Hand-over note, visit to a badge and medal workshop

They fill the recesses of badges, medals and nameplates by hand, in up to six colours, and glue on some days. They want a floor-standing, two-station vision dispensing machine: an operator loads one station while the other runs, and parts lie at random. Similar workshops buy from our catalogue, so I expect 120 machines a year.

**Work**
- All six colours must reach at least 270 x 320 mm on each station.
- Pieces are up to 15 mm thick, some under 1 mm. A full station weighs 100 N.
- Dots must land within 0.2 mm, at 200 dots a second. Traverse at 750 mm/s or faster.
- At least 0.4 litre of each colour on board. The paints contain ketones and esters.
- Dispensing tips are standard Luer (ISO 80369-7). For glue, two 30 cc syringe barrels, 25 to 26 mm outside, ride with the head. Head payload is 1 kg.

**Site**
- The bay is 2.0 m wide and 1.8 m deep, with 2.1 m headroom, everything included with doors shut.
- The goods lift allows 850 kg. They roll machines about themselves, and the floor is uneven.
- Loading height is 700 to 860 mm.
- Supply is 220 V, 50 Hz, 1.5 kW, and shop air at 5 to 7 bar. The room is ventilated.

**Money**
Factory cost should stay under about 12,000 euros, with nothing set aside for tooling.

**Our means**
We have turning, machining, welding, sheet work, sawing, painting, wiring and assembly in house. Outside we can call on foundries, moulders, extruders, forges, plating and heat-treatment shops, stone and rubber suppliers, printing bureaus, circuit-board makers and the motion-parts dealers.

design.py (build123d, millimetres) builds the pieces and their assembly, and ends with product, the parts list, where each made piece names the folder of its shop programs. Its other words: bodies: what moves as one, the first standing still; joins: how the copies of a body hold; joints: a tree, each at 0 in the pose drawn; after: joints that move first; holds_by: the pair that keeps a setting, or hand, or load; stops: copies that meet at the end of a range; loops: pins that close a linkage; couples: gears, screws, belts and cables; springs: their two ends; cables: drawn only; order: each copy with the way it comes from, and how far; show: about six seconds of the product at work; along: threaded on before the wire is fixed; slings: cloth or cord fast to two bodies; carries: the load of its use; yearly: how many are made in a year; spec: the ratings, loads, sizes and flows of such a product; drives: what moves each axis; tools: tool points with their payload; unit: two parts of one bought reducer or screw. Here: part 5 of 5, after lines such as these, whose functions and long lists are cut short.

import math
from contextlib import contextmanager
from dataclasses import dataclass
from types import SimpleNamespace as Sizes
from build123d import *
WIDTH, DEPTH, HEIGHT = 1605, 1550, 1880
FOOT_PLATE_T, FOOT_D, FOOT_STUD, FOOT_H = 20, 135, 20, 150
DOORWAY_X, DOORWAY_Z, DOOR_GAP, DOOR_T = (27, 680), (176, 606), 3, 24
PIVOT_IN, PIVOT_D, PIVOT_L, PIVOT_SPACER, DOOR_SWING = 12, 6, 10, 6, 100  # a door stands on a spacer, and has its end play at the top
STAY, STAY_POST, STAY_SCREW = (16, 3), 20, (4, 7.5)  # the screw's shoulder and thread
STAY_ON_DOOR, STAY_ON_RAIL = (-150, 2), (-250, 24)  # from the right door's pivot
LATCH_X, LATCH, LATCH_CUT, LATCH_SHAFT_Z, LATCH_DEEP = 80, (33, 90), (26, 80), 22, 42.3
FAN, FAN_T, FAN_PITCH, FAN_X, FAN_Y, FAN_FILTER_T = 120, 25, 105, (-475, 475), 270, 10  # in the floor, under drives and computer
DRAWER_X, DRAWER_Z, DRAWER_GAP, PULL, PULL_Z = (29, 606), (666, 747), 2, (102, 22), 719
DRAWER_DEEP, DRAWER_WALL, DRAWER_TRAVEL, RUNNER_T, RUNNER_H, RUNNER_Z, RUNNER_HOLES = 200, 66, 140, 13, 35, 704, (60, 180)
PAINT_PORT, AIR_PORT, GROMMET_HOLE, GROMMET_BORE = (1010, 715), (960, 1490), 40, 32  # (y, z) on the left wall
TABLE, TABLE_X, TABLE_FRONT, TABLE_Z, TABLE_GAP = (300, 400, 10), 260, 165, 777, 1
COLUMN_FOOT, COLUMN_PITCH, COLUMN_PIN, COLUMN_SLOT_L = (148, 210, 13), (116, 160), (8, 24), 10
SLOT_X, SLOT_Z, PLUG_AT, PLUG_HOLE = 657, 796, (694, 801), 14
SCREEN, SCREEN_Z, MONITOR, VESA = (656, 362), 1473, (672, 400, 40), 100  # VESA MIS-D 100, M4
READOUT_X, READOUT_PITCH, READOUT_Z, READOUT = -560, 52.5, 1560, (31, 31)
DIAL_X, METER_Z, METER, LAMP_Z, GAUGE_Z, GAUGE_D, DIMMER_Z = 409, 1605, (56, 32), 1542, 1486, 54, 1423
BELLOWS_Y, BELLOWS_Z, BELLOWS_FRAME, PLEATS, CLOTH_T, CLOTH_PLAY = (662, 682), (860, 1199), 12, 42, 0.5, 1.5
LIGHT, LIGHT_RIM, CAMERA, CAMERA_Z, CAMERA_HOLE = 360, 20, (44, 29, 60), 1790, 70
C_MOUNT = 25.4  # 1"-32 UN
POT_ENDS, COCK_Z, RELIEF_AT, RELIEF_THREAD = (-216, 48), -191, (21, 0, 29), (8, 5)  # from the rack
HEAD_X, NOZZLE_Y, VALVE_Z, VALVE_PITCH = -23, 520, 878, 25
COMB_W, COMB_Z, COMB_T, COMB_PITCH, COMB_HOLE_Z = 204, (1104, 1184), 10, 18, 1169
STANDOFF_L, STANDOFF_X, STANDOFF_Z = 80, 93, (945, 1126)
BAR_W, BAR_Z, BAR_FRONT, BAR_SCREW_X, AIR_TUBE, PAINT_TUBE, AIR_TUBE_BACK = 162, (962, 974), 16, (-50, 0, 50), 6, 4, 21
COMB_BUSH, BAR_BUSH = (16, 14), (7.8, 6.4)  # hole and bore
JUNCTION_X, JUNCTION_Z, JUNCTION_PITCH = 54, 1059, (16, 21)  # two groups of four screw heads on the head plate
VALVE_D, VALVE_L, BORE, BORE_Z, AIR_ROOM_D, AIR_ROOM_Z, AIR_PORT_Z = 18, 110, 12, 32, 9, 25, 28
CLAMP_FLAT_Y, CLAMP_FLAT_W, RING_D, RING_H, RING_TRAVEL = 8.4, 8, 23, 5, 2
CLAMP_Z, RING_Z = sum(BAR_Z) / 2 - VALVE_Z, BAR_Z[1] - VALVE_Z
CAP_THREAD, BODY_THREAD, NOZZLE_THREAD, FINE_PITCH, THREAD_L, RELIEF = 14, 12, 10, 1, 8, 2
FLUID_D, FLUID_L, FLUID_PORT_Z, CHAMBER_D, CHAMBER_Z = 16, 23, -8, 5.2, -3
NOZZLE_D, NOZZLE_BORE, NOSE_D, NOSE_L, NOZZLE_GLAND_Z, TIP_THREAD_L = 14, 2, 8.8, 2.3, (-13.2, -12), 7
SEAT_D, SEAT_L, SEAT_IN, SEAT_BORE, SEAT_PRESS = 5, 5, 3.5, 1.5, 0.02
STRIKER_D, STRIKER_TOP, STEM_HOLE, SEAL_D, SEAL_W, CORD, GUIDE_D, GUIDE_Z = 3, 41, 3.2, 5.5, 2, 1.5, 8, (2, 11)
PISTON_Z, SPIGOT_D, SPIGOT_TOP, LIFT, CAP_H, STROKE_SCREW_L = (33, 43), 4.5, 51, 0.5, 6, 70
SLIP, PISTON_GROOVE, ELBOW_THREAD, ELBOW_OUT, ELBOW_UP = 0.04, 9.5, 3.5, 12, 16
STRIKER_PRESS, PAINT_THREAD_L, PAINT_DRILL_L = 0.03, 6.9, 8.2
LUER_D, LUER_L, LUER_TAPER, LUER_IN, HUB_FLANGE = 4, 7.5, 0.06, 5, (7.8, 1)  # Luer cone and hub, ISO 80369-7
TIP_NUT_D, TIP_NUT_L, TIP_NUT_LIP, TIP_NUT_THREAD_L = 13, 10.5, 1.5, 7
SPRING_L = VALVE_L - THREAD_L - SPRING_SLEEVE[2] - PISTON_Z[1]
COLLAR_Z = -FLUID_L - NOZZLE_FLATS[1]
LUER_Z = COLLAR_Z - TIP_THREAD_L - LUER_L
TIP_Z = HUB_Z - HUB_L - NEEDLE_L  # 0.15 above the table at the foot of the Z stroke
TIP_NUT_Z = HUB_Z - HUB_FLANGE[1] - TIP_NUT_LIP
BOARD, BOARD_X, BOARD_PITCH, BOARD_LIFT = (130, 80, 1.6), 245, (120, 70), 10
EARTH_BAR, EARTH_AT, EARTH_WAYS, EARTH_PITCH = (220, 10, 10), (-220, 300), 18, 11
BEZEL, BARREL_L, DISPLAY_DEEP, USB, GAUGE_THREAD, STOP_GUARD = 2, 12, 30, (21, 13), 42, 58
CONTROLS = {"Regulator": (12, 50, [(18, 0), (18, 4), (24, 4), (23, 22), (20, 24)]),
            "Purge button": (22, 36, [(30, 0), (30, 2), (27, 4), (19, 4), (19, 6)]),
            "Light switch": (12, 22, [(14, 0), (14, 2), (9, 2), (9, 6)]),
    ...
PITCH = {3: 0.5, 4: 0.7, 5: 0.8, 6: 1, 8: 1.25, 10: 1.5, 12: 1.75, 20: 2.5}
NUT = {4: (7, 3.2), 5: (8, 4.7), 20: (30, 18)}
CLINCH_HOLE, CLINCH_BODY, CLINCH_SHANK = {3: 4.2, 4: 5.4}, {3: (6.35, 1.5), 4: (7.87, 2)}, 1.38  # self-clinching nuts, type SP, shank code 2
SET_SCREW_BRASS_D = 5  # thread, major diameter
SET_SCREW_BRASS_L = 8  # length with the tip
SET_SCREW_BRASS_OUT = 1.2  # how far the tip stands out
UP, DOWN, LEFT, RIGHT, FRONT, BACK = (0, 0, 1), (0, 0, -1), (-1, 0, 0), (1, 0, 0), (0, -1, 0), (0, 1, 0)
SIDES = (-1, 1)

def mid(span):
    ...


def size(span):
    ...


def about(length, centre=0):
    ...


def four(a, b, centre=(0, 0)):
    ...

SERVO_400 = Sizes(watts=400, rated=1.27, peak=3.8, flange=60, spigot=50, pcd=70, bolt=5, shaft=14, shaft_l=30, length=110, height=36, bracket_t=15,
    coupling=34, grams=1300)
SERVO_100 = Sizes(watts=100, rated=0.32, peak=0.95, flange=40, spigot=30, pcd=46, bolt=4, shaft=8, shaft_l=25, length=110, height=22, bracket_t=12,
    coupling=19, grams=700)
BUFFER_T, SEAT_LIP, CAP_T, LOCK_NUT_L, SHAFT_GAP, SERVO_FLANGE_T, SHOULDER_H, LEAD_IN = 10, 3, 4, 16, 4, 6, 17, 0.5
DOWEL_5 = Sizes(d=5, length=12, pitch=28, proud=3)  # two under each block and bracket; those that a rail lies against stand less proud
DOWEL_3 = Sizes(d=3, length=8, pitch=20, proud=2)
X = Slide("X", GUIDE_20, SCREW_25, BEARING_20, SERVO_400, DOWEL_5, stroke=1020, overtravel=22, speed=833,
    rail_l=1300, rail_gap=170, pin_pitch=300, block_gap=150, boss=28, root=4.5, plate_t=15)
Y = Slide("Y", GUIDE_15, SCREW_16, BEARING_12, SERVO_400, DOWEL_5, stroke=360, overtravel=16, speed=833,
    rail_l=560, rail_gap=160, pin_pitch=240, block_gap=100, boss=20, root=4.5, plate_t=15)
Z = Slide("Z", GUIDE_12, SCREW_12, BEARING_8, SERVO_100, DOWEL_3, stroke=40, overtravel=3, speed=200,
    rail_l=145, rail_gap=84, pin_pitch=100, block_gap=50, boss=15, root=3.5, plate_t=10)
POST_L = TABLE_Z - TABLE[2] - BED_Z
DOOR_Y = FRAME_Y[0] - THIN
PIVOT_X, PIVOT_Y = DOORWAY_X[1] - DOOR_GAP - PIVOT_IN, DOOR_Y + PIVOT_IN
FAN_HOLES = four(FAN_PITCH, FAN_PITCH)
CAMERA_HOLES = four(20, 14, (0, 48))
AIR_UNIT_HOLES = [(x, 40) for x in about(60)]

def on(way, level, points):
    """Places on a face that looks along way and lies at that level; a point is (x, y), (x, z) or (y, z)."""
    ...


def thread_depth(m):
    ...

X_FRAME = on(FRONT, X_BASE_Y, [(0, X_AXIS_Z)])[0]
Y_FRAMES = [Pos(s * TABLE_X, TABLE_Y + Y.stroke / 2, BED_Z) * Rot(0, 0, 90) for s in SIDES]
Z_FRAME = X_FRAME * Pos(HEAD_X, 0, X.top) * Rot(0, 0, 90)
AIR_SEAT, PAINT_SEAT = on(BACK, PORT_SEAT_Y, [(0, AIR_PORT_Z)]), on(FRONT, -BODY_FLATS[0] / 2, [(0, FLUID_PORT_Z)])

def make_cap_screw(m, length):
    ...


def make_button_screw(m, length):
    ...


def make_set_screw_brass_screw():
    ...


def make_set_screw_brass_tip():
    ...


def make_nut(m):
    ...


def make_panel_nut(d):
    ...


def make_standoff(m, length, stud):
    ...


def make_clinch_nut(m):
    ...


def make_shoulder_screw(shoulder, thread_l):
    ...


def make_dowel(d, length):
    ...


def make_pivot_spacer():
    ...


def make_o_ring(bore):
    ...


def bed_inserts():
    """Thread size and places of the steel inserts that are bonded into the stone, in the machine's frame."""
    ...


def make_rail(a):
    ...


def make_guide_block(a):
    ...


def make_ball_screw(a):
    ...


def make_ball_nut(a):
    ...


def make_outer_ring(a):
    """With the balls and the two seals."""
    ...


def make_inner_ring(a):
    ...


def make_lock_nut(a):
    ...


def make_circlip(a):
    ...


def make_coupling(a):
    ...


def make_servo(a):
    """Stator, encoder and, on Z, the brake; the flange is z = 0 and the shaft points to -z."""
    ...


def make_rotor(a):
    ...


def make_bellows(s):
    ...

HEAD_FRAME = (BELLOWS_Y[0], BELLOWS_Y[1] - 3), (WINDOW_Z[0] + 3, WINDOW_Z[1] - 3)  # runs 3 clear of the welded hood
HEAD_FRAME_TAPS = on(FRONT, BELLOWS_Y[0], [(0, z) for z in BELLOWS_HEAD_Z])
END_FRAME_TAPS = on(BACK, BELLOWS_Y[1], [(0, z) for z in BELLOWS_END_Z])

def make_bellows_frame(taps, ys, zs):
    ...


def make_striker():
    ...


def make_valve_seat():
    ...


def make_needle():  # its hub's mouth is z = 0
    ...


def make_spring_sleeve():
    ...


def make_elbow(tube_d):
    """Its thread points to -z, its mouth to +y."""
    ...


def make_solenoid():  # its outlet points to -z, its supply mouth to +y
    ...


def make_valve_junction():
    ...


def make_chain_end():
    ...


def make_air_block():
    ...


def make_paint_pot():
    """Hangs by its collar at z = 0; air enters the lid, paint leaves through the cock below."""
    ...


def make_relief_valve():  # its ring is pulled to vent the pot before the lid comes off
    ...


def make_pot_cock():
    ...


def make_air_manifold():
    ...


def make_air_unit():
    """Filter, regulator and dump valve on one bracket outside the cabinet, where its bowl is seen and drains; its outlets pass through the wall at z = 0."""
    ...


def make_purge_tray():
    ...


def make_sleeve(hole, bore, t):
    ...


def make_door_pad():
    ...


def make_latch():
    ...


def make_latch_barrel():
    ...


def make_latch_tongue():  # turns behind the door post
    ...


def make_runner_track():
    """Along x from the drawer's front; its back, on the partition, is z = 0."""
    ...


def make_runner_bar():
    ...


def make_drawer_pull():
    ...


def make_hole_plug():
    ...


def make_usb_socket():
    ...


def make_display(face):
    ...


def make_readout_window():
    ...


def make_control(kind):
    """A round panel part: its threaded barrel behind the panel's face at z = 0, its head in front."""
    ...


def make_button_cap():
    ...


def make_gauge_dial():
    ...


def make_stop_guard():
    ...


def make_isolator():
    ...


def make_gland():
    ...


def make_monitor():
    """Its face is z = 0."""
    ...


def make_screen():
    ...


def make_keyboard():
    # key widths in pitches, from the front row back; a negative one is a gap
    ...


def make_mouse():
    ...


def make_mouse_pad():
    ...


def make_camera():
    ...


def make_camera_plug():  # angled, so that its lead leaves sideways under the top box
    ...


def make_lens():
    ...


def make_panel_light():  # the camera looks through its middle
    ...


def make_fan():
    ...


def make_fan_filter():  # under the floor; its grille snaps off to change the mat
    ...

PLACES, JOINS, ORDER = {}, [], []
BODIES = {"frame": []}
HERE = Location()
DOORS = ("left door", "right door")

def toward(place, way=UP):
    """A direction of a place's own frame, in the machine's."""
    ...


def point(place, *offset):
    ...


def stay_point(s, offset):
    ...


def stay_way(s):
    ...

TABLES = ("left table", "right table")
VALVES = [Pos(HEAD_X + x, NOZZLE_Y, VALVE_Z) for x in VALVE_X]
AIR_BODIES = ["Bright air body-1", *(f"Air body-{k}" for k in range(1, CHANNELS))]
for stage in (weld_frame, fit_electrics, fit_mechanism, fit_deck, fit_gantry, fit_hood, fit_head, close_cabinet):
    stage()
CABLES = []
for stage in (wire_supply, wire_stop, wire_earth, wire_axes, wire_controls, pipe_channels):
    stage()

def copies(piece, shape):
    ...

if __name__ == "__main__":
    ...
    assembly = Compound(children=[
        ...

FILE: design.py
        *copies("Light switch", make_control("Light switch")),  # Light switch
        *copies("USB socket", make_usb_socket()),  # USB socket
        *copies("Air manifold", make_air_manifold()),  # Air manifold
        *copies("Runner track", make_runner_track()),  # Runner track
        *copies("Runner bar", make_runner_bar()),  # Runner bar
        *copies("Drawer pull", make_drawer_pull()),  # Drawer pull
        *copies("Start button", make_control("Start button")),  # Start button
        *copies("Button cap", make_button_cap()),  # Button cap
        *copies("Stop guard", make_stop_guard()),  # Stop guard
        *copies("Stop button", make_control("Stop button")),  # Stop button
        *copies("Purge tray", make_purge_tray()),  # Purge tray
        *copies("Chain end", make_chain_end()),  # Chain end
        *copies("X rail", make_rail(X)),  # X rail
        *copies("X guide block", make_guide_block(X)),  # X guide block
        *copies("X ball screw", make_ball_screw(X)),  # X ball screw
        *copies("X ball nut", make_ball_nut(X)),  # X ball nut
        *copies("X fixed bearing", make_outer_ring(X)),  # X fixed bearing
        *copies("X fixed bearing ring", make_inner_ring(X)),  # X fixed bearing ring
        *copies("X tail bearing", make_outer_ring(X)),  # X tail bearing
        *copies("X tail bearing ring", make_inner_ring(X)),  # X tail bearing ring
        *copies("X lock nut", make_lock_nut(X)),  # X lock nut
        *copies("X circlip", make_circlip(X)),  # X circlip
        *copies("X coupling", make_coupling(X)),  # X coupling
        *copies("Z rail", make_rail(Z)),  # Z rail
        *copies("Z guide block", make_guide_block(Z)),  # Z guide block
        *copies("Z ball screw", make_ball_screw(Z)),  # Z ball screw
        *copies("Z ball nut", make_ball_nut(Z)),  # Z ball nut
        *copies("Z fixed bearing", make_outer_ring(Z)),  # Z fixed bearing
        *copies("Z fixed bearing ring", make_inner_ring(Z)),  # Z fixed bearing ring
        *copies("Z tail bearing", make_outer_ring(Z)),  # Z tail bearing
        *copies("Z tail bearing ring", make_inner_ring(Z)),  # Z tail bearing ring
        *copies("Z lock nut", make_lock_nut(Z)),  # Z lock nut
        *copies("Z circlip", make_circlip(Z)),  # Z circlip
        *copies("Z coupling", make_coupling(Z)),  # Z coupling
        *copies("Z servo", make_servo(Z)),  # Z servo
        *copies("Z servo rotor", make_rotor(Z)),  # Z servo rotor
        *copies("Air block", make_air_block()),  # Air block
        *copies("Cover standoff", make_standoff(5, STANDOFF_L, 8)),  # Cover standoff
        *copies("Left bellows", make_bellows(-1)),  # Left bellows
        *copies("Bellows head frame", make_bellows_frame(HEAD_FRAME_TAPS, *HEAD_FRAME)),  # Bellows head frame
        *copies("Bellows end frame", make_bellows_frame(END_FRAME_TAPS, BELLOWS_Y, BELLOWS_Z)),  # Bellows end frame
        *copies("Right bellows", make_bellows(1)),  # Right bellows
        *copies("Hole plug", make_hole_plug()),  # Hole plug
        *copies("Pressure readout", make_display(READOUT)),  # Pressure readout
        *copies("Readout window", make_readout_window()),  # Readout window
        *copies("Meter", make_display(METER)),  # Meter
        *copies("Air gauge", make_control("Air gauge")),  # Air gauge
        *copies("Gauge dial", make_gauge_dial()),  # Gauge dial
        *copies("Power lamp", make_control("Power lamp")),  # Power lamp
        *copies("Dimmer", make_control("Dimmer")),  # Dimmer
        *copies("Monitor", make_monitor()),  # Monitor
        *copies("Screen", make_screen()),  # Screen
        *copies("Panel light", make_panel_light()),  # Panel light
        *copies("Camera", make_camera()),  # Camera
        *copies("Camera plug", make_camera_plug()),  # Camera plug
        *copies("Lens", make_lens()),  # Lens
        *copies("Paint pot", make_paint_pot()),  # Paint pot
        *copies("Pot cock", make_pot_cock()),  # Pot cock
        *copies("Relief valve", make_relief_valve()),  # Relief valve
        *copies("Comb grommet", make_sleeve(*COMB_BUSH, COMB_T)),  # Comb grommet
        *copies("Bar grommet", make_sleeve(*BAR_BUSH, size(BAR_Z))),  # Bar grommet
        *copies("Valve junction", make_valve_junction()),  # Valve junction
        *copies("Stem seal", make_o_ring(STRIKER_D)),  # Stem seal
        *copies("Nozzle seal", make_o_ring(SEAT_D)),  # Nozzle seal
        *copies("Needle", make_needle()),  # Needle
        *copies("Valve seat", make_valve_seat()),  # Valve seat
        *copies("Spring sleeve", make_spring_sleeve()),  # Spring sleeve
        *copies("Striker", make_striker()),  # Striker
        *copies("Piston seal", make_o_ring(PISTON_GROOVE)),  # Piston seal
        *copies("Stroke screw", make_cap_screw(4, STROKE_SCREW_L)),  # Stroke screw
        *copies("Solenoid", make_solenoid()),  # Solenoid
        *copies("Paint elbow", make_elbow(PAINT_TUBE)),  # Paint elbow
        *copies("Pivot spacer", make_pivot_spacer()),  # Pivot spacer
        *copies("Door pad", make_door_pad()),  # Door pad
        *copies("Door pivot", make_shoulder_screw(PIVOT_L, 9.5)),  # Door pivot
        *copies("Stay screw", make_shoulder_screw(*STAY_SCREW)),  # Stay screw
        *copies("Latch", make_latch()),  # Latch
        *copies("Latch barrel", make_latch_barrel()),  # Latch barrel
        *copies("Latch tongue", make_latch_tongue()),  # Latch tongue
        *copies("Fan", make_fan()),  # Fan
        *copies("Fan filter", make_fan_filter()),  # Fan filter
        *copies("Air unit", make_air_unit()),  # Air unit
        *copies("Isolator", make_isolator()),  # Isolator
        *copies("Cable gland", make_gland()),  # Cable gland
        *copies("Keyboard", make_keyboard()),  # Keyboard
        *copies("Mouse pad", make_mouse_pad()),  # Mouse pad
        *copies("Mouse", make_mouse()),  # Mouse
        *copies("Clinch nut M4", make_clinch_nut(4)),  # Clinch nut M4
        *copies("Button screw M5x8", make_button_screw(5, 8)),  # Button screw M5x8
        *copies("Cap screw M8x12", make_cap_screw(8, 12)),  # Cap screw M8x12
        *copies("Nut M20", make_nut(20)),  # Nut M20
        *copies("Clinch nut M3", make_clinch_nut(3)),  # Clinch nut M3
        *copies("Button screw M4x8", make_button_screw(4, 8)),  # Button screw M4x8
        *copies("Button screw M4x6", make_button_screw(4, 6)),  # Button screw M4x6
        *copies("Cap screw M4x16", make_cap_screw(4, 16)),  # Cap screw M4x16
        *copies("Button screw M3x6", make_button_screw(3, 6)),  # Button screw M3x6
        *copies("Cap screw M12x30", make_cap_screw(12, 30)),  # Cap screw M12x30
        *copies("Cap screw M3x20", make_cap_screw(3, 20)),  # Cap screw M3x20
        *copies("Cap screw M5x20", make_cap_screw(5, 20)),  # Cap screw M5x20
        *copies("Cap screw M4x12", make_cap_screw(4, 12)),  # Cap screw M4x12
        *copies("Cap screw M5x25", make_cap_screw(5, 25)),  # Cap screw M5x25
        *copies("Cap screw M5x16", make_cap_screw(5, 16)),  # Cap screw M5x16
        *copies("Cap screw M4x40", make_cap_screw(4, 40)),  # Cap screw M4x40
        *copies("Cap screw M5x10", make_cap_screw(5, 10)),  # Cap screw M5x10
        *copies("Cap screw M5x12", make_cap_screw(5, 12)),  # Cap screw M5x12
        *copies("Cap screw M10x30", make_cap_screw(10, 30)),  # Cap screw M10x30
        *copies("Panel nut M22", make_panel_nut(22)),  # Panel nut M22
        *copies("Panel nut M12", make_panel_nut(12)),  # Panel nut M12
        *copies("Cap screw M4x30", make_cap_screw(4, 30)),  # Cap screw M4x30
        *copies("Button screw M5x10", make_button_screw(5, 10)),  # Button screw M5x10
        *copies("Nut M5", make_nut(5)),  # Nut M5
        *copies("Cap screw M3x40", make_cap_screw(3, 40)),  # Cap screw M3x40
        *copies("Cap screw M8x20", make_cap_screw(8, 20)),  # Cap screw M8x20
        *copies("Button screw M5x12", make_button_screw(5, 12)),  # Button screw M5x12
        *copies("Cap screw M6x20", make_cap_screw(6, 20)),  # Cap screw M6x20
        *copies("Cap screw M6x25", make_cap_screw(6, 25)),  # Cap screw M6x25
        *copies("Cap screw M5x50", make_cap_screw(5, 50)),  # Cap screw M5x50
        *copies("Cap screw M3x10", make_cap_screw(3, 10)),  # Cap screw M3x10
        *copies("Cap screw M3x8", make_cap_screw(3, 8)),  # Cap screw M3x8
        *copies("Cap screw M4x25", make_cap_screw(4, 25)),  # Cap screw M4x25
        *copies("Cap screw M3x35", make_cap_screw(3, 35)),  # Cap screw M3x35
        *copies("Cap screw M4x20", make_cap_screw(4, 20)),  # Cap screw M4x20
        *copies("Panel nut M42", make_panel_nut(42)),  # Panel nut M42
        *copies("Cap screw M4x10", make_cap_screw(4, 10)),  # Cap screw M4x10
        *copies("Nut M4", make_nut(4)),  # Nut M4
        *copies("Dowel 3x8", make_dowel(DOWEL_3.d, DOWEL_3.length)),  # Dowel 3x8
        *copies("Dowel 5x12", make_dowel(DOWEL_5.d, DOWEL_5.length)),  # Dowel 5x12
        *copies("Dowel 8x24", make_dowel(*COLUMN_PIN)),  # Dowel 8x24
        *copies("Set screw M5", make_set_screw_brass_screw()),  # Set screw M5
        *copies("Set screw tip", make_set_screw_brass_tip()),  # Set screw tip
        *copies("Panel nut M20", make_panel_nut(20)),  # Panel nut M20
    ])


# ---------------------------------------------------------------- the product
def made(material, finish, *names, **more):
    return {name: {"folder": name.lower().replace(" ", "_"), "material": material, "finish": finish, **more} for name in names}


def bought(what, material, finish, grams, *threads, **more):
    return {"bought": what, "material": material, "finish": finish, "grams": round(grams, 1), **({"threads": list(threads)} if threads else {}), **more}


def thread(male, d, zs, pitch=None, place=HERE):
    return {"male": male, "d": d, "pitch": pitch or PITCH[d], "from": point(place, 0, 0, zs[0]), "to": point(place, 0, 0, zs[1])}


def tapped(places, m, depth=None):
    return [thread(False, m, (0, -(depth or thread_depth(m))), place=place) for place in places]


def barrel_pitch(d):
    return 1 if d < 20 else 1.5


def control(kind, what, material, finish, grams):
    d = CONTROLS[kind][0]
    return {kind: bought(what, material, finish, grams, thread(True, d, (0, -BARREL_L), barrel_pitch(d)))}


def standoff(m, length, stud, grams):
    return bought(f"male-female hexagon standoff M{m} x {length} + {stud}, steel", "steel", "zinc steel", grams, thread(True, m, (0, -stud)),
        thread(False, m, (length, length - thread_depth(m))))


def slide_pieces(a):
    n, guide, screw, bearing = a.name, a.guide, a.screw, a.bearing
    rail = f"profile rail and carriages {guide.w}, standard, {a.rail_l} long"
    drive = f"ball screw and nut {screw.d} x {screw.lead}, C5, thread {2 * a.shoulder:.0f} long, ends machined"
    pieces = {
        f"{n} rail": bought(rail, "bearing steel", "ground steel", guide.rail_grams * a.rail_l),
        f"{n} guide block": bought(rail, "bearing steel", "ground steel", guide.grams, *tapped(on(UP, guide.top, four(*guide.holes)), guide.bolt, guide.deep)),
        f"{n} ball screw": bought(drive, "bearing steel", "bright steel", round(0.0055 * screw.d ** 2 * (a.shoulder + a.tip)),
            thread(True, bearing.bore, (a.cap - 2, a.journal_end), 1)),
        f"{n} ball nut": bought(drive, "bearing steel", "grey steel", screw.grams),
        f"{n} lock nut": bought(f"precision lock nut M{bearing.bore} x 1 with collar", "steel", "blackened steel", 1.5 * bearing.bore,
            thread(False, bearing.bore, (0, LOCK_NUT_L), 1)),
        f"{n} circlip": bought(f"shaft circlip DIN 471 {bearing.bore} x {bearing.groove[1]}", "spring steel", "blackened steel",
            0.05 * bearing.bore * bearing.groove[1], flexible=True),
        f"{n} coupling": bought(f"disc coupling with clamp hubs, {screw.end_d} to {a.servo.shaft}", "aluminium", "aluminium",
            round(0.07 * a.servo.coupling ** 2)),
        **made(ALUMINIUM, ANODISED, f"{n} riser", f"{n} nut housing"),
        **made(ALUMINIUM, BLACK_ANODISED, f"{n} fixed block", f"{n} tail block"),
        **made("mild steel S235", "blackened steel", f"{n} bearing cap"),
        **made("rubber NBR", "black rubber", f"{n} buffer"),
    }
    for kind, what in (("fixed", f"angular contact ball bearing {bearing.fixed}"), ("tail", f"deep groove ball bearing {bearing.floating}")):
        what += f", {bearing.bore} x {bearing.d} x {bearing.w}, sealed"
        pieces[f"{n} {kind} bearing"] = bought(what, "bearing steel", "bright steel", 0.7 * bearing.grams)
        pieces[f"{n} {kind} bearing ring"] = bought(what, "bearing steel", "bright steel", 0.3 * bearing.grams)
    return pieces


def servo_pieces(name, servo, extra):
    what = f"AC servo motor {servo.watts} W, 220 V, 3000 rpm, {servo.rated} N m, {servo.flange} flange, 17-bit encoder{extra}"
    return {name: bought(what, "aluminium", "black paint", 0.8 * servo.grams), f"{name} rotor": bought(what, "steel", "bright steel", 0.2 * servo.grams)}


ALUMINIUM, ANODISED, BLACK_ANODISED = "aluminium 6061-T6", "anodised aluminium", "#202124 anodised aluminium"
DARK, WHITE, POLISHED = "#4c4e53 paint", "#e9eef0 paint", "polished stainless steel"
BELLOWS = "pleated way bellows 339 x 20 with bonded end frames, 50 shut, 1200 open"
CASTOR = "extra-heavy low swivel castor 75 x 42 cast nylon, top plate 112 x 96, 500 kg"
RUNNER = f"ball-bearing drawer slide {RUNNER_H} x {DRAWER_DEEP}, partial extension, 20 kg"
LOCK = "flush cabinet cam latch with lift handle and key, snap-in"
START = "push button 22 mm, green, momentary, 1 NO, 24 V 3 A"
GAUGE = "panel pressure gauge 50, 0 to 10 bar"
DISPLAY = "digital pressure switch with readout and two through ports, 0 to 10 bar, 24 V, snap-in"
PANEL_PC = "monitor 29 inch, 220 V 35 W, VESA 100"
POT = "stainless pressure cartridge 500 ml, 7 bar, with outlet cock and a port in its lid"
SET_SCREW = "set screw with brass tip M5 x 8, socket 2.5"
VALVE_THREADS = [thread(False, BODY_THREAD, (0, THREAD_L + 1.5), FINE_PITCH),
    thread(False, CAP_THREAD, (VALVE_L, VALVE_L - THREAD_L - 2), FINE_PITCH), *tapped(AIR_SEAT, 5, 4),
    thread(True, VALVE_D, (VALVE_L, RING_Z - RING_TRAVEL), FINE_PITCH)]
RING_THREADS = [thread(False, VALVE_D, (RING_Z, RING_Z + RING_H), FINE_PITCH)]
SAFE_DRIVE = "with earth terminal, quick-stop input, braking resistor and two-channel safe torque off"

# joint, slide, frame, place on the stroke as drawn, fixed and moving body, number of its ball screw, its servo and that one's number
AXES = [("y1", Y, Y_FRAMES[0], -Y.stroke / 2, "frame", TABLES[0], 1, "Servo", 1),
        ("y2", Y, Y_FRAMES[1], -Y.stroke / 2, "frame", TABLES[1], 2, "Servo", 2),
        ("x", X, X_FRAME, HEAD_X, "frame", "carriage", 1, "Servo", 3),
        ("z", Z, Z_FRAME, Z.stroke / 2, "carriage", "head", 1, "Z servo", 1)]
LEFT_WORK, RIGHT_WORK, WORK_Z = -TABLE_X - HEAD_X, TABLE_X - HEAD_X, 1.5 - Z.stroke  # the needles just over a flat badge

product = {
    "name": "Dual-station vision dispensing machine",
    "yearly": 120,
    "pieces": {
        **made("mild steel S235", DARK, "Leg", "Foot plate", "Door rail", "Cross rail", "Floor rail", "Side rail", "Door post", "Side bearer",
            "Cross bearer", "Castor plate", "Nut plate", "Stay post", "Beam", "Beam pad", "Column", "Column foot"),
        **made("steel DC01", DARK, "Cabinet floor", "Cabinet front", "Cabinet side", "Cabinet back", "Door", "Door stop", "Deck base", "Front skirt",
            "Left skirt", "Right skirt", "Rear skirt", "Partition"),
        **made("steel DC01", DARK, "Deck wall", "Air hatch", "Drawer", "Way cover", "Cover stand", "Chain tray"),
        **made("mild steel S235", WHITE, "Camera rail"),
        **made("steel DC01", WHITE, "Hood face", "Left upright", "Right upright", "Bellows track", "Pillar cheek", "Instrument panel", "Soffit",
            "Fascia", "Canopy roof", "Rear roof", "Hood back", "Top box", "Pot rack"),
        **made("steel DC01", "zinc steel", "Monitor strap", "Camera bracket", "Chain arm", "Door stay"),
        **made("mild steel S235", "zinc steel", "Bed pad"),
        **made("galvanised steel DX51D", "zinc steel", "Mounting plate"),
        **made("stainless steel 304", POLISHED, "Apron", "Left wing", "Right wing", "Control strip"),
        **made(ALUMINIUM, "#707174 anodised aluminium", "Left worktop", "Middle worktop", "Right worktop", "Table"),
        **made(ALUMINIUM, ANODISED, "X base", "Carriage", "Saddle", "Z plate", "Head plate", "Head cover", "Tube comb"),
        **made(ALUMINIUM, BLACK_ANODISED, "Motor bracket", "Z motor bracket", "Head arm", "Valve bar", "Table cheek"),
        **made(ALUMINIUM, "#c8102e anodised aluminium", "Air body", threads=VALVE_THREADS),
        **made(ALUMINIUM, ANODISED, "Bright air body", folder="air_body", threads=VALVE_THREADS),
        **made(ALUMINIUM, "#c8102e anodised aluminium", "Height ring", threads=RING_THREADS),
        **made(ALUMINIUM, ANODISED, "Bright height ring", folder="height_ring", threads=RING_THREADS),
        **made("stainless steel 303", "stainless steel", "Valve cap",
            threads=[thread(True, CAP_THREAD, (VALVE_L - RELIEF, VALVE_L - THREAD_L), FINE_PITCH), thread(False, 4, (VALVE_L + CAP_H, VALVE_L - THREAD_L))]),
        **made("stainless steel 303", "stainless steel", "Fluid body",
            threads=[thread(True, BODY_THREAD, (RELIEF, THREAD_L), FINE_PITCH),
            thread(False, NOZZLE_THREAD, (-FLUID_L, NOZZLE_GLAND_Z[1] - RELIEF), FINE_PITCH), *tapped(PAINT_SEAT, 5, PAINT_THREAD_L)]),
        **made("stainless steel 303", "stainless steel", "Nozzle",
            threads=[thread(True, NOZZLE_THREAD, zs, FINE_PITCH) for zs in ((RELIEF - FLUID_L, NOZZLE_GLAND_Z[0] - NOSE_L), (COLLAR_Z - RELIEF, LUER_Z + LUER_L))]),
        **made("stainless steel 303", "stainless steel", "Tip nut",
            threads=[thread(False, NOZZLE_THREAD, (TIP_NUT_Z + TIP_NUT_L, TIP_NUT_Z + TIP_NUT_L - TIP_NUT_THREAD_L), FINE_PITCH)]),
        **made("brass C360", "brass", "Piston"),
        **made("acetal (POM)", "white plastic", "Stem guide"),
        **made("spring steel", "spring steel", "Valve spring"),
        **made("PA12", "#e4e4e2 plastic", "Barrel clip"),
        **made("FR4", "green plastic", "Valve board"),
        **slide_pieces(X), **slide_pieces(Y), **slide_pieces(Z),
        **servo_pieces("Servo", SERVO_400, ""), **servo_pieces("Z servo", SERVO_100, ", spring-applied brake 24 V"),
        "Bed": bought("marble surface plate 1240 x 860 x 70, lapped, with bonded steel inserts and dowel bushes", "marble", "#26282a stone", 201000,
            *[t for m, places in bed_inserts() for t in tapped(places, m)]),
        "Limit switch": bought("inductive proximity switch 24 V, 4 mm, block", "PBT", "#e07818 plastic", 25),
        **{name: bought(BELLOWS, "fabric", "#dedbd8 plastic", 400) for name in ("Left bellows", "Right bellows")},
        "Bellows head frame": bought(BELLOWS, "PVC", "black plastic", 110, *tapped(HEAD_FRAME_TAPS, 4)),
        "Bellows end frame": bought(BELLOWS, "PVC", "black plastic", 110, *tapped(END_FRAME_TAPS, 4)),
        "Striker": bought("ground tungsten carbide pin 3 mm h6, ball end", "tungsten carbide", "ground steel", 6),
        "Valve seat": bought("tungsten carbide valve seat 5 x 1.5 x 5, lapped cone of 90 degrees", "tungsten carbide", "ground steel", 1.3),
        "Needle": bought("dispensing tip 21 gauge x 1/4 inch, stainless cannula in a Luer hub", "PP", "#e6e8ea plastic", 0.3),
        "Spring sleeve": bought("aluminium spacer sleeve 10 x 4.3 x 50", "aluminium", "aluminium", 8.6),
        "Stem seal": {"bought": f"ORING {STRIKER_D}x{CORD}", "material": "rubber FFKM"},  # bears the ketones and esters of paint and thinner
        "Piston seal": {"bought": f"ORING {PISTON_GROOVE}x{CORD}", "material": "rubber NBR"},
        "Nozzle seal": {"bought": f"ORING {SEAT_D}x{CORD}", "material": "rubber FFKM"},
        "Solenoid": bought("fast 3/2 solenoid valve 24 V 3 W, 330 Hz, 100 l/min, M5 swivel outlet with long hexagon and sealing washer", "aluminium",
            "#202124 plastic", 40, thread(True, 5, (0, -ELBOW_THREAD))),
        "Paint elbow": bought("swivel push-in elbow M5 with sealing washer, 4 mm tube, 10 bar", "stainless steel 316", "stainless steel", 6,
            thread(True, 5, (0, -ELBOW_THREAD))),
        "Air block": bought("push-in air manifold, 6 mm in, three 6 mm outlets", "aluminium", "aluminium", 110),
        "Valve junction": bought("plug-in terminal box, one 4-pole inlet, three 2-pole sockets, 24 V 2 A, brass inserts M4", "PA6", "black plastic", 28,
            *tapped(on(DOWN, 0, four(*JUNCTION_PITCH)), 4)),
        "Chain end": bought("end bracket of a drag chain 10 x 90, with tie comb", "PA6", "black plastic", 25),
        "Slot grommet": bought("rubber edge grommet for a 290 x 40 slot", "rubber EPDM", "black rubber", 16),
        "Oval grommet": bought("rubber edge grommet for an 80 x 30 slot", "rubber EPDM", "black rubber", 4),
        "Comb grommet": bought(f"sleeve grommet for a {COMB_BUSH[0]} hole", "rubber EPDM", "black rubber", 0.8),
        "Bar grommet": bought(f"sleeve grommet for a {BAR_BUSH[0]} hole", "rubber EPDM", "black rubber", 0.3),
        "Door pad": bought("self-adhesive rubber pad 50 x 24 x 4", "rubber EPDM", "black rubber", 5),
        "Paint pot": bought(POT, "stainless steel 304", "stainless steel", 650, thread(False, RELIEF_THREAD[0], (0, -RELIEF_THREAD[1]), FINE_PITCH, Pos(RELIEF_AT))),
        "Pot cock": bought(POT, "PA6", "black plastic", 8),
        "Relief valve": bought("pressure relief valve M8 x 1 with pull ring, set to 6 bar", "stainless steel 304", "stainless steel", 9,
            thread(True, RELIEF_THREAD[0], (0, -RELIEF_THREAD[1]), FINE_PITCH)),
        "Air manifold": bought("push-in air manifold, 8 mm in, six 4 mm outlets", "aluminium", "aluminium", 160),
        "Air unit": bought("air filter regulator G1/4, 0.5 to 7 bar, with drain, dump valve 24 V 3 W and rear outlet block", "aluminium", "grey paint", 620,
            *tapped(on(DOWN, 0, AIR_UNIT_HOLES), 4, 9)),
        "Purge tray": bought("stainless pan GN 1/6, 20 deep", "stainless steel 304", "#f4f4f0 stainless steel", 190),
        "Grommet": bought(f"rubber grommet for a {GROMMET_HOLE} hole", "rubber EPDM", "#c8cacc rubber", 6),
        "Levelling foot": bought(f"levelling foot M20 x 120, steel base {FOOT_D}, 1500 kg", "steel", "chrome", 1100, thread(True, FOOT_STUD, (44, FOOT_H))),
        "Left castor fork": bought(CASTOR, "steel", "black paint", 750), "Right castor fork": bought(CASTOR, "steel", "black paint", 750),
            "Castor wheel": bought(CASTOR, "PA6", "black plastic", 200),
        "Door pivot": bought("socket shoulder screw 6 x 10 with M5 thread and locking patch", "alloy steel", "blackened steel", 6, thread(True, 5, (0, -9.5))),
        "Stay screw": bought("socket shoulder screw 6 x 4 with M5 thread and locking patch", "alloy steel", "blackened steel", 5, thread(True, 5, (0, -STAY_SCREW[1]))),
        "Pivot spacer": bought("nylon spacer sleeve 14 x 6.2 x 6", "PA6", "black plastic", 1),
        "Latch": bought(LOCK, "zinc", "#f0f0f0 chrome", 120),
        "Latch barrel": bought(LOCK, "zinc", "chrome", 40, *tapped(on(DOWN, -LATCH_DEEP - 3, [(0, 0)]), 5)),
        "Latch tongue": bought("cam tongue 72 for a 7 mm square", "steel", "zinc steel", 30),
        "Runner track": bought(RUNNER, "zinc steel", "zinc steel", 90, *tapped(on(DOWN, 0, [(u, 0) for u in RUNNER_HOLES]), 4, 4.6)),
        "Runner bar": bought(RUNNER, "zinc steel", "zinc steel", 70, *tapped(on(UP, RUNNER_T, [(u, 0) for u in RUNNER_HOLES]), 4, 5.9)),
        "Drawer pull": bought("recessed pull 102 x 22, snap-in", "ABS", "#3c3e42 plastic", 12),
        "Hole plug": bought(f"snap-in hole plug {PLUG_HOLE}", "PA6", "black plastic", 1),
        "USB socket": bought("USB 3 type A panel socket, snap-in, with lead", "ABS", "#24467c plastic", 15),
        "Pressure readout": bought(DISPLAY, "ABS", "#d8d6cc plastic", 40), "Readout window": bought(DISPLAY, "PC", "#4a4448 plastic", 3),
        "Meter": bought("digital panel voltmeter for the 24 V rail, snap-in", "ABS", "black plastic", 35),
        **control("Regulator", "miniature panel air regulator 0 to 7 bar, self-relieving, M12", "aluminium", "black plastic", 45),
        **control("Purge button", "metal push button 22 mm with 30 mm bezel, momentary, 24 V 5 A", "stainless steel 304", "#f2f2f2 chrome", 35),
        **control("Light switch", "panel push button 12 mm, latching, 2 A", "PA6", "black plastic", 6),
        **control("Start button", START, "zinc", "chrome", 45), "Button cap": bought(START, "PC", "#12805a plastic", 2),
        **control("Stop button", "low-profile emergency stop switch 22 mm, latching mushroom, 2 NC, 24 V 3 A", "PA6", "#c8102e plastic", 55),
        **control("Power lamp", "pilot lamp 22 mm, red, 24 V", "PC", "#7a1414 plastic", 20),
        **control("Air gauge", GAUGE, "steel", "chrome", 90), "Gauge dial": bought(GAUGE, "aluminium", "white paint", 4),
        **control("Dimmer", "potentiometer 10k with metal knob, M12", "brass", "chrome", 18),
        **control("Isolator", "rotary mains isolator switch 2 pole 20 A with earth terminal, 22 mm", "PA6", "#c8102e plastic", 120),
        "Stop guard": bought("yellow guard for a 22 mm stop button", "ABS", "#f4cf14 plastic", 25),
        "Cable gland": bought("cable gland M20 for 6 to 12 mm", "PA6", "black plastic", 12, thread(True, 20, (0, -BARREL_L), 1.5)),
        "Monitor": bought(PANEL_PC, "ABS", "black plastic", 3200, *tapped(on(DOWN, -MONITOR[2], four(VESA, VESA)), 4)),
            "Screen": bought(PANEL_PC, "glass", "#0c6a9c plastic", 1200),
        "Keyboard": bought("cordless keyboard, 104 keys", "ABS", "#222326 plastic", 560),
        "Mouse": bought("cordless optical mouse", "ABS", "#18181a plastic", 90),
        "Mouse pad": bought("mouse pad 264 x 150", "rubber NR", "#3c3d40 rubber", 60),
        "Camera": bought("industrial camera 20 megapixels, 1 inch, GigE with PoE, C-mount", "aluminium", "#2878b4 paint", 110,
            thread(False, C_MOUNT, (0, 6), 0.794), *tapped(on(BACK, CAMERA[1] / 2, CAMERA_HOLES), 3)),
        "Camera plug": bought("right-angle RJ45 plug of a GigE camera lead", "PA6", "black plastic", 10),
        "Lens": bought("C-mount lens 25 mm f/2.8", "aluminium", "black paint", 120, thread(True, C_MOUNT, (0, 4), 0.794)),
        "Panel light": bought("diffuse LED panel light with camera hole, 24 V 24 W", "aluminium", "white plastic", 1500),
        "Fan": bought("axial fan 120 x 120 x 25 with finger guard, 24 V 4 W, 135 m3/h", "PBT", "black plastic", 170, *tapped(on(DOWN, 0, FAN_HOLES), 4, FAN_T)),
        "Fan filter": bought("fan filter cassette 120 with washable mat", "ABS", "black plastic", 45),
        "Servo drive": bought(f"AC servo drive 220 V 400 W, 2.8 A, 8.4 A peak, {SAFE_DRIVE}", "ABS", "#34373c plastic", 900),
        "Z servo drive": bought(f"AC servo drive 220 V 100 W, 1.1 A, 3.3 A peak, brake output, {SAFE_DRIVE}", "ABS", "#34373c plastic", 800),
        "Mains filter": bought("mains EMC filter 250 V 10 A", "steel", "zinc steel", 260),
        "Power supply": bought("enclosed power supply 24 V 150 W, 6.5 A", "aluminium", "aluminium", 480),
        "Computer": bought("industrial PC 220 V 120 W with four-axis motion card, 24 inputs, 16 outputs, two PoE ports", "aluminium", "#8a8e94 paint", 4200),
        "Top hat rail": bought("top-hat rail IEC 60715 35 x 7.5, 280 long", "steel", "zinc steel", 90),
        "Breaker": bought("circuit breaker 2 pole C10 with 30 mA residual current trip, 220 V", "PA6", "white plastic", 210),
        "Contactor": bought("contactor 18 A with mirror contact, coil 24 V", "PA6", "grey plastic", 380),
        "Safety relay": bought("two-channel safety relay 24 V with manual reset, instant and 0.1 s delayed contacts of 6 A", "PA6", "#f4cf14 plastic", 180),
        "Terminal row": bought("rail terminal block, 10 ways, 24 V, 0 V and earth", "PA6", "grey plastic", 110),
        "Light controller": bought("two-channel LED light controller 24 V 60 W", "PA6", "black plastic", 130),
        "Earth tag": bought("ring terminal M5, 2.5 mm2", "copper", "tin", 2),
        "Earth bar": bought(f"brass earth terminal bar, {EARTH_WAYS} ways", "brass", "brass", 170),
        **{f"Clinch nut M{m}": bought(f"self-clinching nut M{m}, shank {CLINCH_SHANK}, hardened for stainless sheet", "stainless steel 420",
            "stainless steel", 0.15 * m, thread(False, m, (-CLINCH_SHANK, h))) for m, (_, h) in CLINCH_BODY.items()},
        "Board standoff": standoff(3, BOARD_LIFT, 6, 2), "Cover standoff": standoff(5, STANDOFF_L, 8, 54), "Worktop post": standoff(5, POST_L, 8, 68),
        **{f"Panel nut M{d}": bought(f"panel nut M{d} x {barrel_pitch(d)}", "brass", "nickel", d / 4, thread(False, d, (0, 4), barrel_pitch(d)))
            for d in (12, 20, 22, GAUGE_THREAD)},
        **{f"Nut M{m}": {"bought": f"ISO4032 M{m}"} for m in NUT},
        "Set screw M5": bought(SET_SCREW, "steel, 45H", "black steel", 0.67, thread(True, SET_SCREW_BRASS_D, (SET_SCREW_BRASS_OUT, SET_SCREW_BRASS_L))),
        "Set screw tip": bought(SET_SCREW, "brass", "brass", 0.088),
        **{name: {"bought": name.replace("Dowel", "ISO2338")} for name in PLACES if name.startswith("Dowel")},
        "Stroke screw": bought(f"socket head adjusting screw M4, {STROKE_SCREW_L} long, threaded to the head", "stainless steel 304",
            "stainless steel", 6.5, thread(True, 4, (0, -STROKE_SCREW_L))),
        "Tooth washer": bought("toothed lock washer DIN 6797 A 5.3", "spring steel", "zinc steel", 0.2),
        **{name: {"bought": name.replace(head, standard)} for head, standard in (("Cap screw", "ISO4762"), ("Button screw", "ISO7380"))
            for name in PLACES if name.startswith(head)},
    },
    "bodies": BODIES,
    "joins": JOINS,
    "joints": [
        # the ranges are the rated strokes; the buffers lie each slide's overtravel beyond them
        *[{"name": joint, "type": "slide", "on": fixed, "moves": moving, "at": point(frame, u, 0, a.height), "axis": toward(frame, RIGHT),
            "range": about(a.stroke, -u)} for joint, a, frame, u, fixed, moving, *_ in AXES],
        *[{"name": f"{joint} screw", "type": "hinge", "on": fixed, "moves": f"{moving} screw", "at": point(frame, a.shoulder, 0, a.height),
            "axis": toward(frame, RIGHT)} for joint, a, frame, u, fixed, moving, *_ in AXES],
        *[{"name": f"valve {k}", "type": "slide", "on": "head", "moves": f"striker {k}", "at": point(valve, 0, 0, mid(PISTON_Z)), "axis": UP,
            "range": [0, LIFT]} for k, valve in enumerate(VALVES, 1)],
        *[{"name": door, "type": "hinge", "on": "frame", "moves": door, "at": [s * PIVOT_X, PIVOT_Y, mid(DOORWAY_Z)], "axis": [0, 0, s],
            "range": [0, DOOR_SWING], "after": {f"{door} latch": 90}} for s, door in zip(SIDES, DOORS)],
        *[{"name": f"{door} latch", "type": "hinge", "on": door, "moves": f"{door} latch",
            "at": [s * LATCH_X, DOOR_Y, mid(DOORWAY_Z) + LATCH_SHAFT_Z], "axis": [0, -s, 0],
           "range": [0, 90], "holds_by": [f"Latch-{k}", f"Latch barrel-{k}"]} for k, (s, door) in enumerate(zip(SIDES, DOORS), 1)],
        *[{"name": f"{door} stay", "type": "hinge", "on": door, "moves": f"{door} stay", "at": stay_point(s, STAY_ON_DOOR), "axis": UP}
            for s, door in zip(SIDES, DOORS)],
        {"name": "drawer", "type": "slide", "on": "frame", "moves": "drawer", "at": [mid(DRAWER_X), 0, RUNNER_Z], "axis": FRONT, "range": [0, DRAWER_TRAVEL]},
    ],
    "loops": [{"between": [f"{door} stay", "frame"], "type": "slot", "at": stay_point(s, STAY_ON_RAIL), "axis": UP, "along": stay_way(s)}
        for s, door in zip(SIDES, DOORS)],
    "stops": [{"joint": door, "at": DOOR_SWING, "between": [f"Door stay-{k}", f"Stay screw-{2 * k}"]} for k, door in enumerate(DOORS, 1)],
    "couples": [{"follows": f"{joint} screw", "drive": joint, "ratio": -360 / a.screw.lead,
        "between": [f"{a.name} ball screw-{k}", f"{a.name} ball nut-{k}"], "unit": True} for joint, a, *_, k, servo, n in AXES],
    "drives": [
        *[{"joint": joint, "by": [f"{servo}-{n}", f"{servo} rotor-{n}"], "rated": a.thrust(a.servo.rated), "peak": a.thrust(a.servo.peak),
            "speed": a.speed, "brake": a is Z} for joint, a, *_, servo, n in AXES],
        # 5 and 7 bar under a piston of 106 mm2, against 25 to 31 N of spring; with 0.6 cm3 to fill and vent, a cycle takes about 4 ms
        *[{"joint": f"valve {k}", "by": [body, f"Piston-{k}"], "rated": 53, "peak": 74, "speed": 500} for k, body in enumerate(AIR_BODIES, 1)],
    ],
    "tools": [{"on": "Valve bar-1", "at": [HEAD_X, NOZZLE_Y, VALVE_Z + TIP_Z], "payload_kg": 1}],
    "springs": [{"copy": f"Valve spring-{k}", "from": [f"striker {k}", point(valve, 0, 0, PISTON_Z[1])],
        "to": ["head", point(valve, 0, 0, PISTON_Z[1] + SPRING_L)]} for k, valve in enumerate(VALVES, 1)],
    "slings": [[name, "frame", "carriage"] for name in ("Left bellows-1", "Right bellows-1")],  # pleated cloth, fast to the hood and to the head cover
    # Rails
    #   220 V 50 Hz, 7 A: cord 3 x 1.5 mm2, gland, isolator, breaker C10 with 30 mA trip, filter; from there to the PC, the monitor and the 24 V supply, and through the contactor to the four drives
    #   24 V, 6.5 A, from the supply: lights 2 A, valve board 0.8 A, Z brake 0.3 A, fans 0.3 A, contactor, relay and dump valve 0.5 A, switches and readouts 0.4 A
    #   earth: from the cord to the earth bar, and from there to frame, back panel, both doors, deck top, bridge, hood, the four drives, filter, supply, PC,
    #     terminal row and both Y motors; each motor cable's fourth core runs from its drive's earth terminal to its motor
    # Loads
    #   Y1, Y2 and X servos: drives 1 to 3, 2.8 A, 8.4 A peak; an orange motor cable 4 x 0.75 mm2 and a grey encoder cable each
    #   Z servo, its brake and its encoder: the Z drive, 1.1 A, 3.3 A peak, with its brake output fed through the safety relay; lanes 5 and 6 of the drag chain
    #   eight limit switches, two start buttons, six purge buttons, the safety relay's signal: inputs of the motion card; the Z switches take lane 12
    #   six solenoids: J3 and J4 of the valve board, lanes 10 and 1, the two junctions on the head; the motion card drives the board's J2
    #   cameras: the PC's PoE ports; lights, light switch and dimmer: the light controller; fans, lamp, meter and readouts: the terminal row
    #   stop button: two channels into the safety relay. At once it tells the motion card, gives all four drives their quick stop (X stands within 30 mm
    #     of the press), and cuts the valve board and the dump valve; 0.1 s later it opens both torque-off channels, the contactor and the Z brake's feed
    #   reset button: the safety relay, through the contactor's mirror contact
    "cables": CABLES,
    "order": ORDER,
    "show": [
        {"move": {"x": LEFT_WORK - 70, "y1": 120}, "seconds": 0.7},
        {"move": {"z": WORK_Z}, "seconds": 0.3},
        {"move": {"x": LEFT_WORK + 70, "y1": 220, "valve 1": LIFT, "valve 2": LIFT, "valve 3": LIFT}, "seconds": 0.7},
        {"move": {"x": LEFT_WORK - 70, "y1": 330, "valve 1": 0, "valve 2": 0, "valve 3": 0}, "seconds": 0.7},
        {"move": {"z": 0}, "seconds": 0.3},
        {"move": {"x": RIGHT_WORK - 70, "y1": 0, "y2": 120}, "seconds": 1},
        {"move": {"z": WORK_Z}, "seconds": 0.3},
        {"move": {"x": RIGHT_WORK + 70, "y2": 220, "valve 4": LIFT, "valve 5": LIFT, "valve 6": LIFT}, "seconds": 0.7},
        {"move": {"x": RIGHT_WORK - 70, "y2": 330, "valve 4": 0, "valve 5": 0, "valve 6": 0}, "seconds": 0.7},
        {"move": {"z": 0}, "seconds": 0.3},
        {"move": {"x": 0, "y2": 0}, "seconds": 0.7},
    ],
    "carries": [{"on": [f"Table-{k}"], "newtons": 100} for k in (1, 2)],  # a full tray of badges
    "spec": {"grams": 750000, "size": [None, None, HEIGHT], "volts": 220, "watts": 1500,
             "flows": [{"of": "paint", "bar": 3, "in": point(VALVES[0] * PAINT_SEAT[0]), "out": point(VALVES[0], 0, 0, RELIEF - FLUID_L),
                 "open": {"valve 1": LIFT}, "shut": {"valve 1": 0}, "bore": 0.4}]},
}
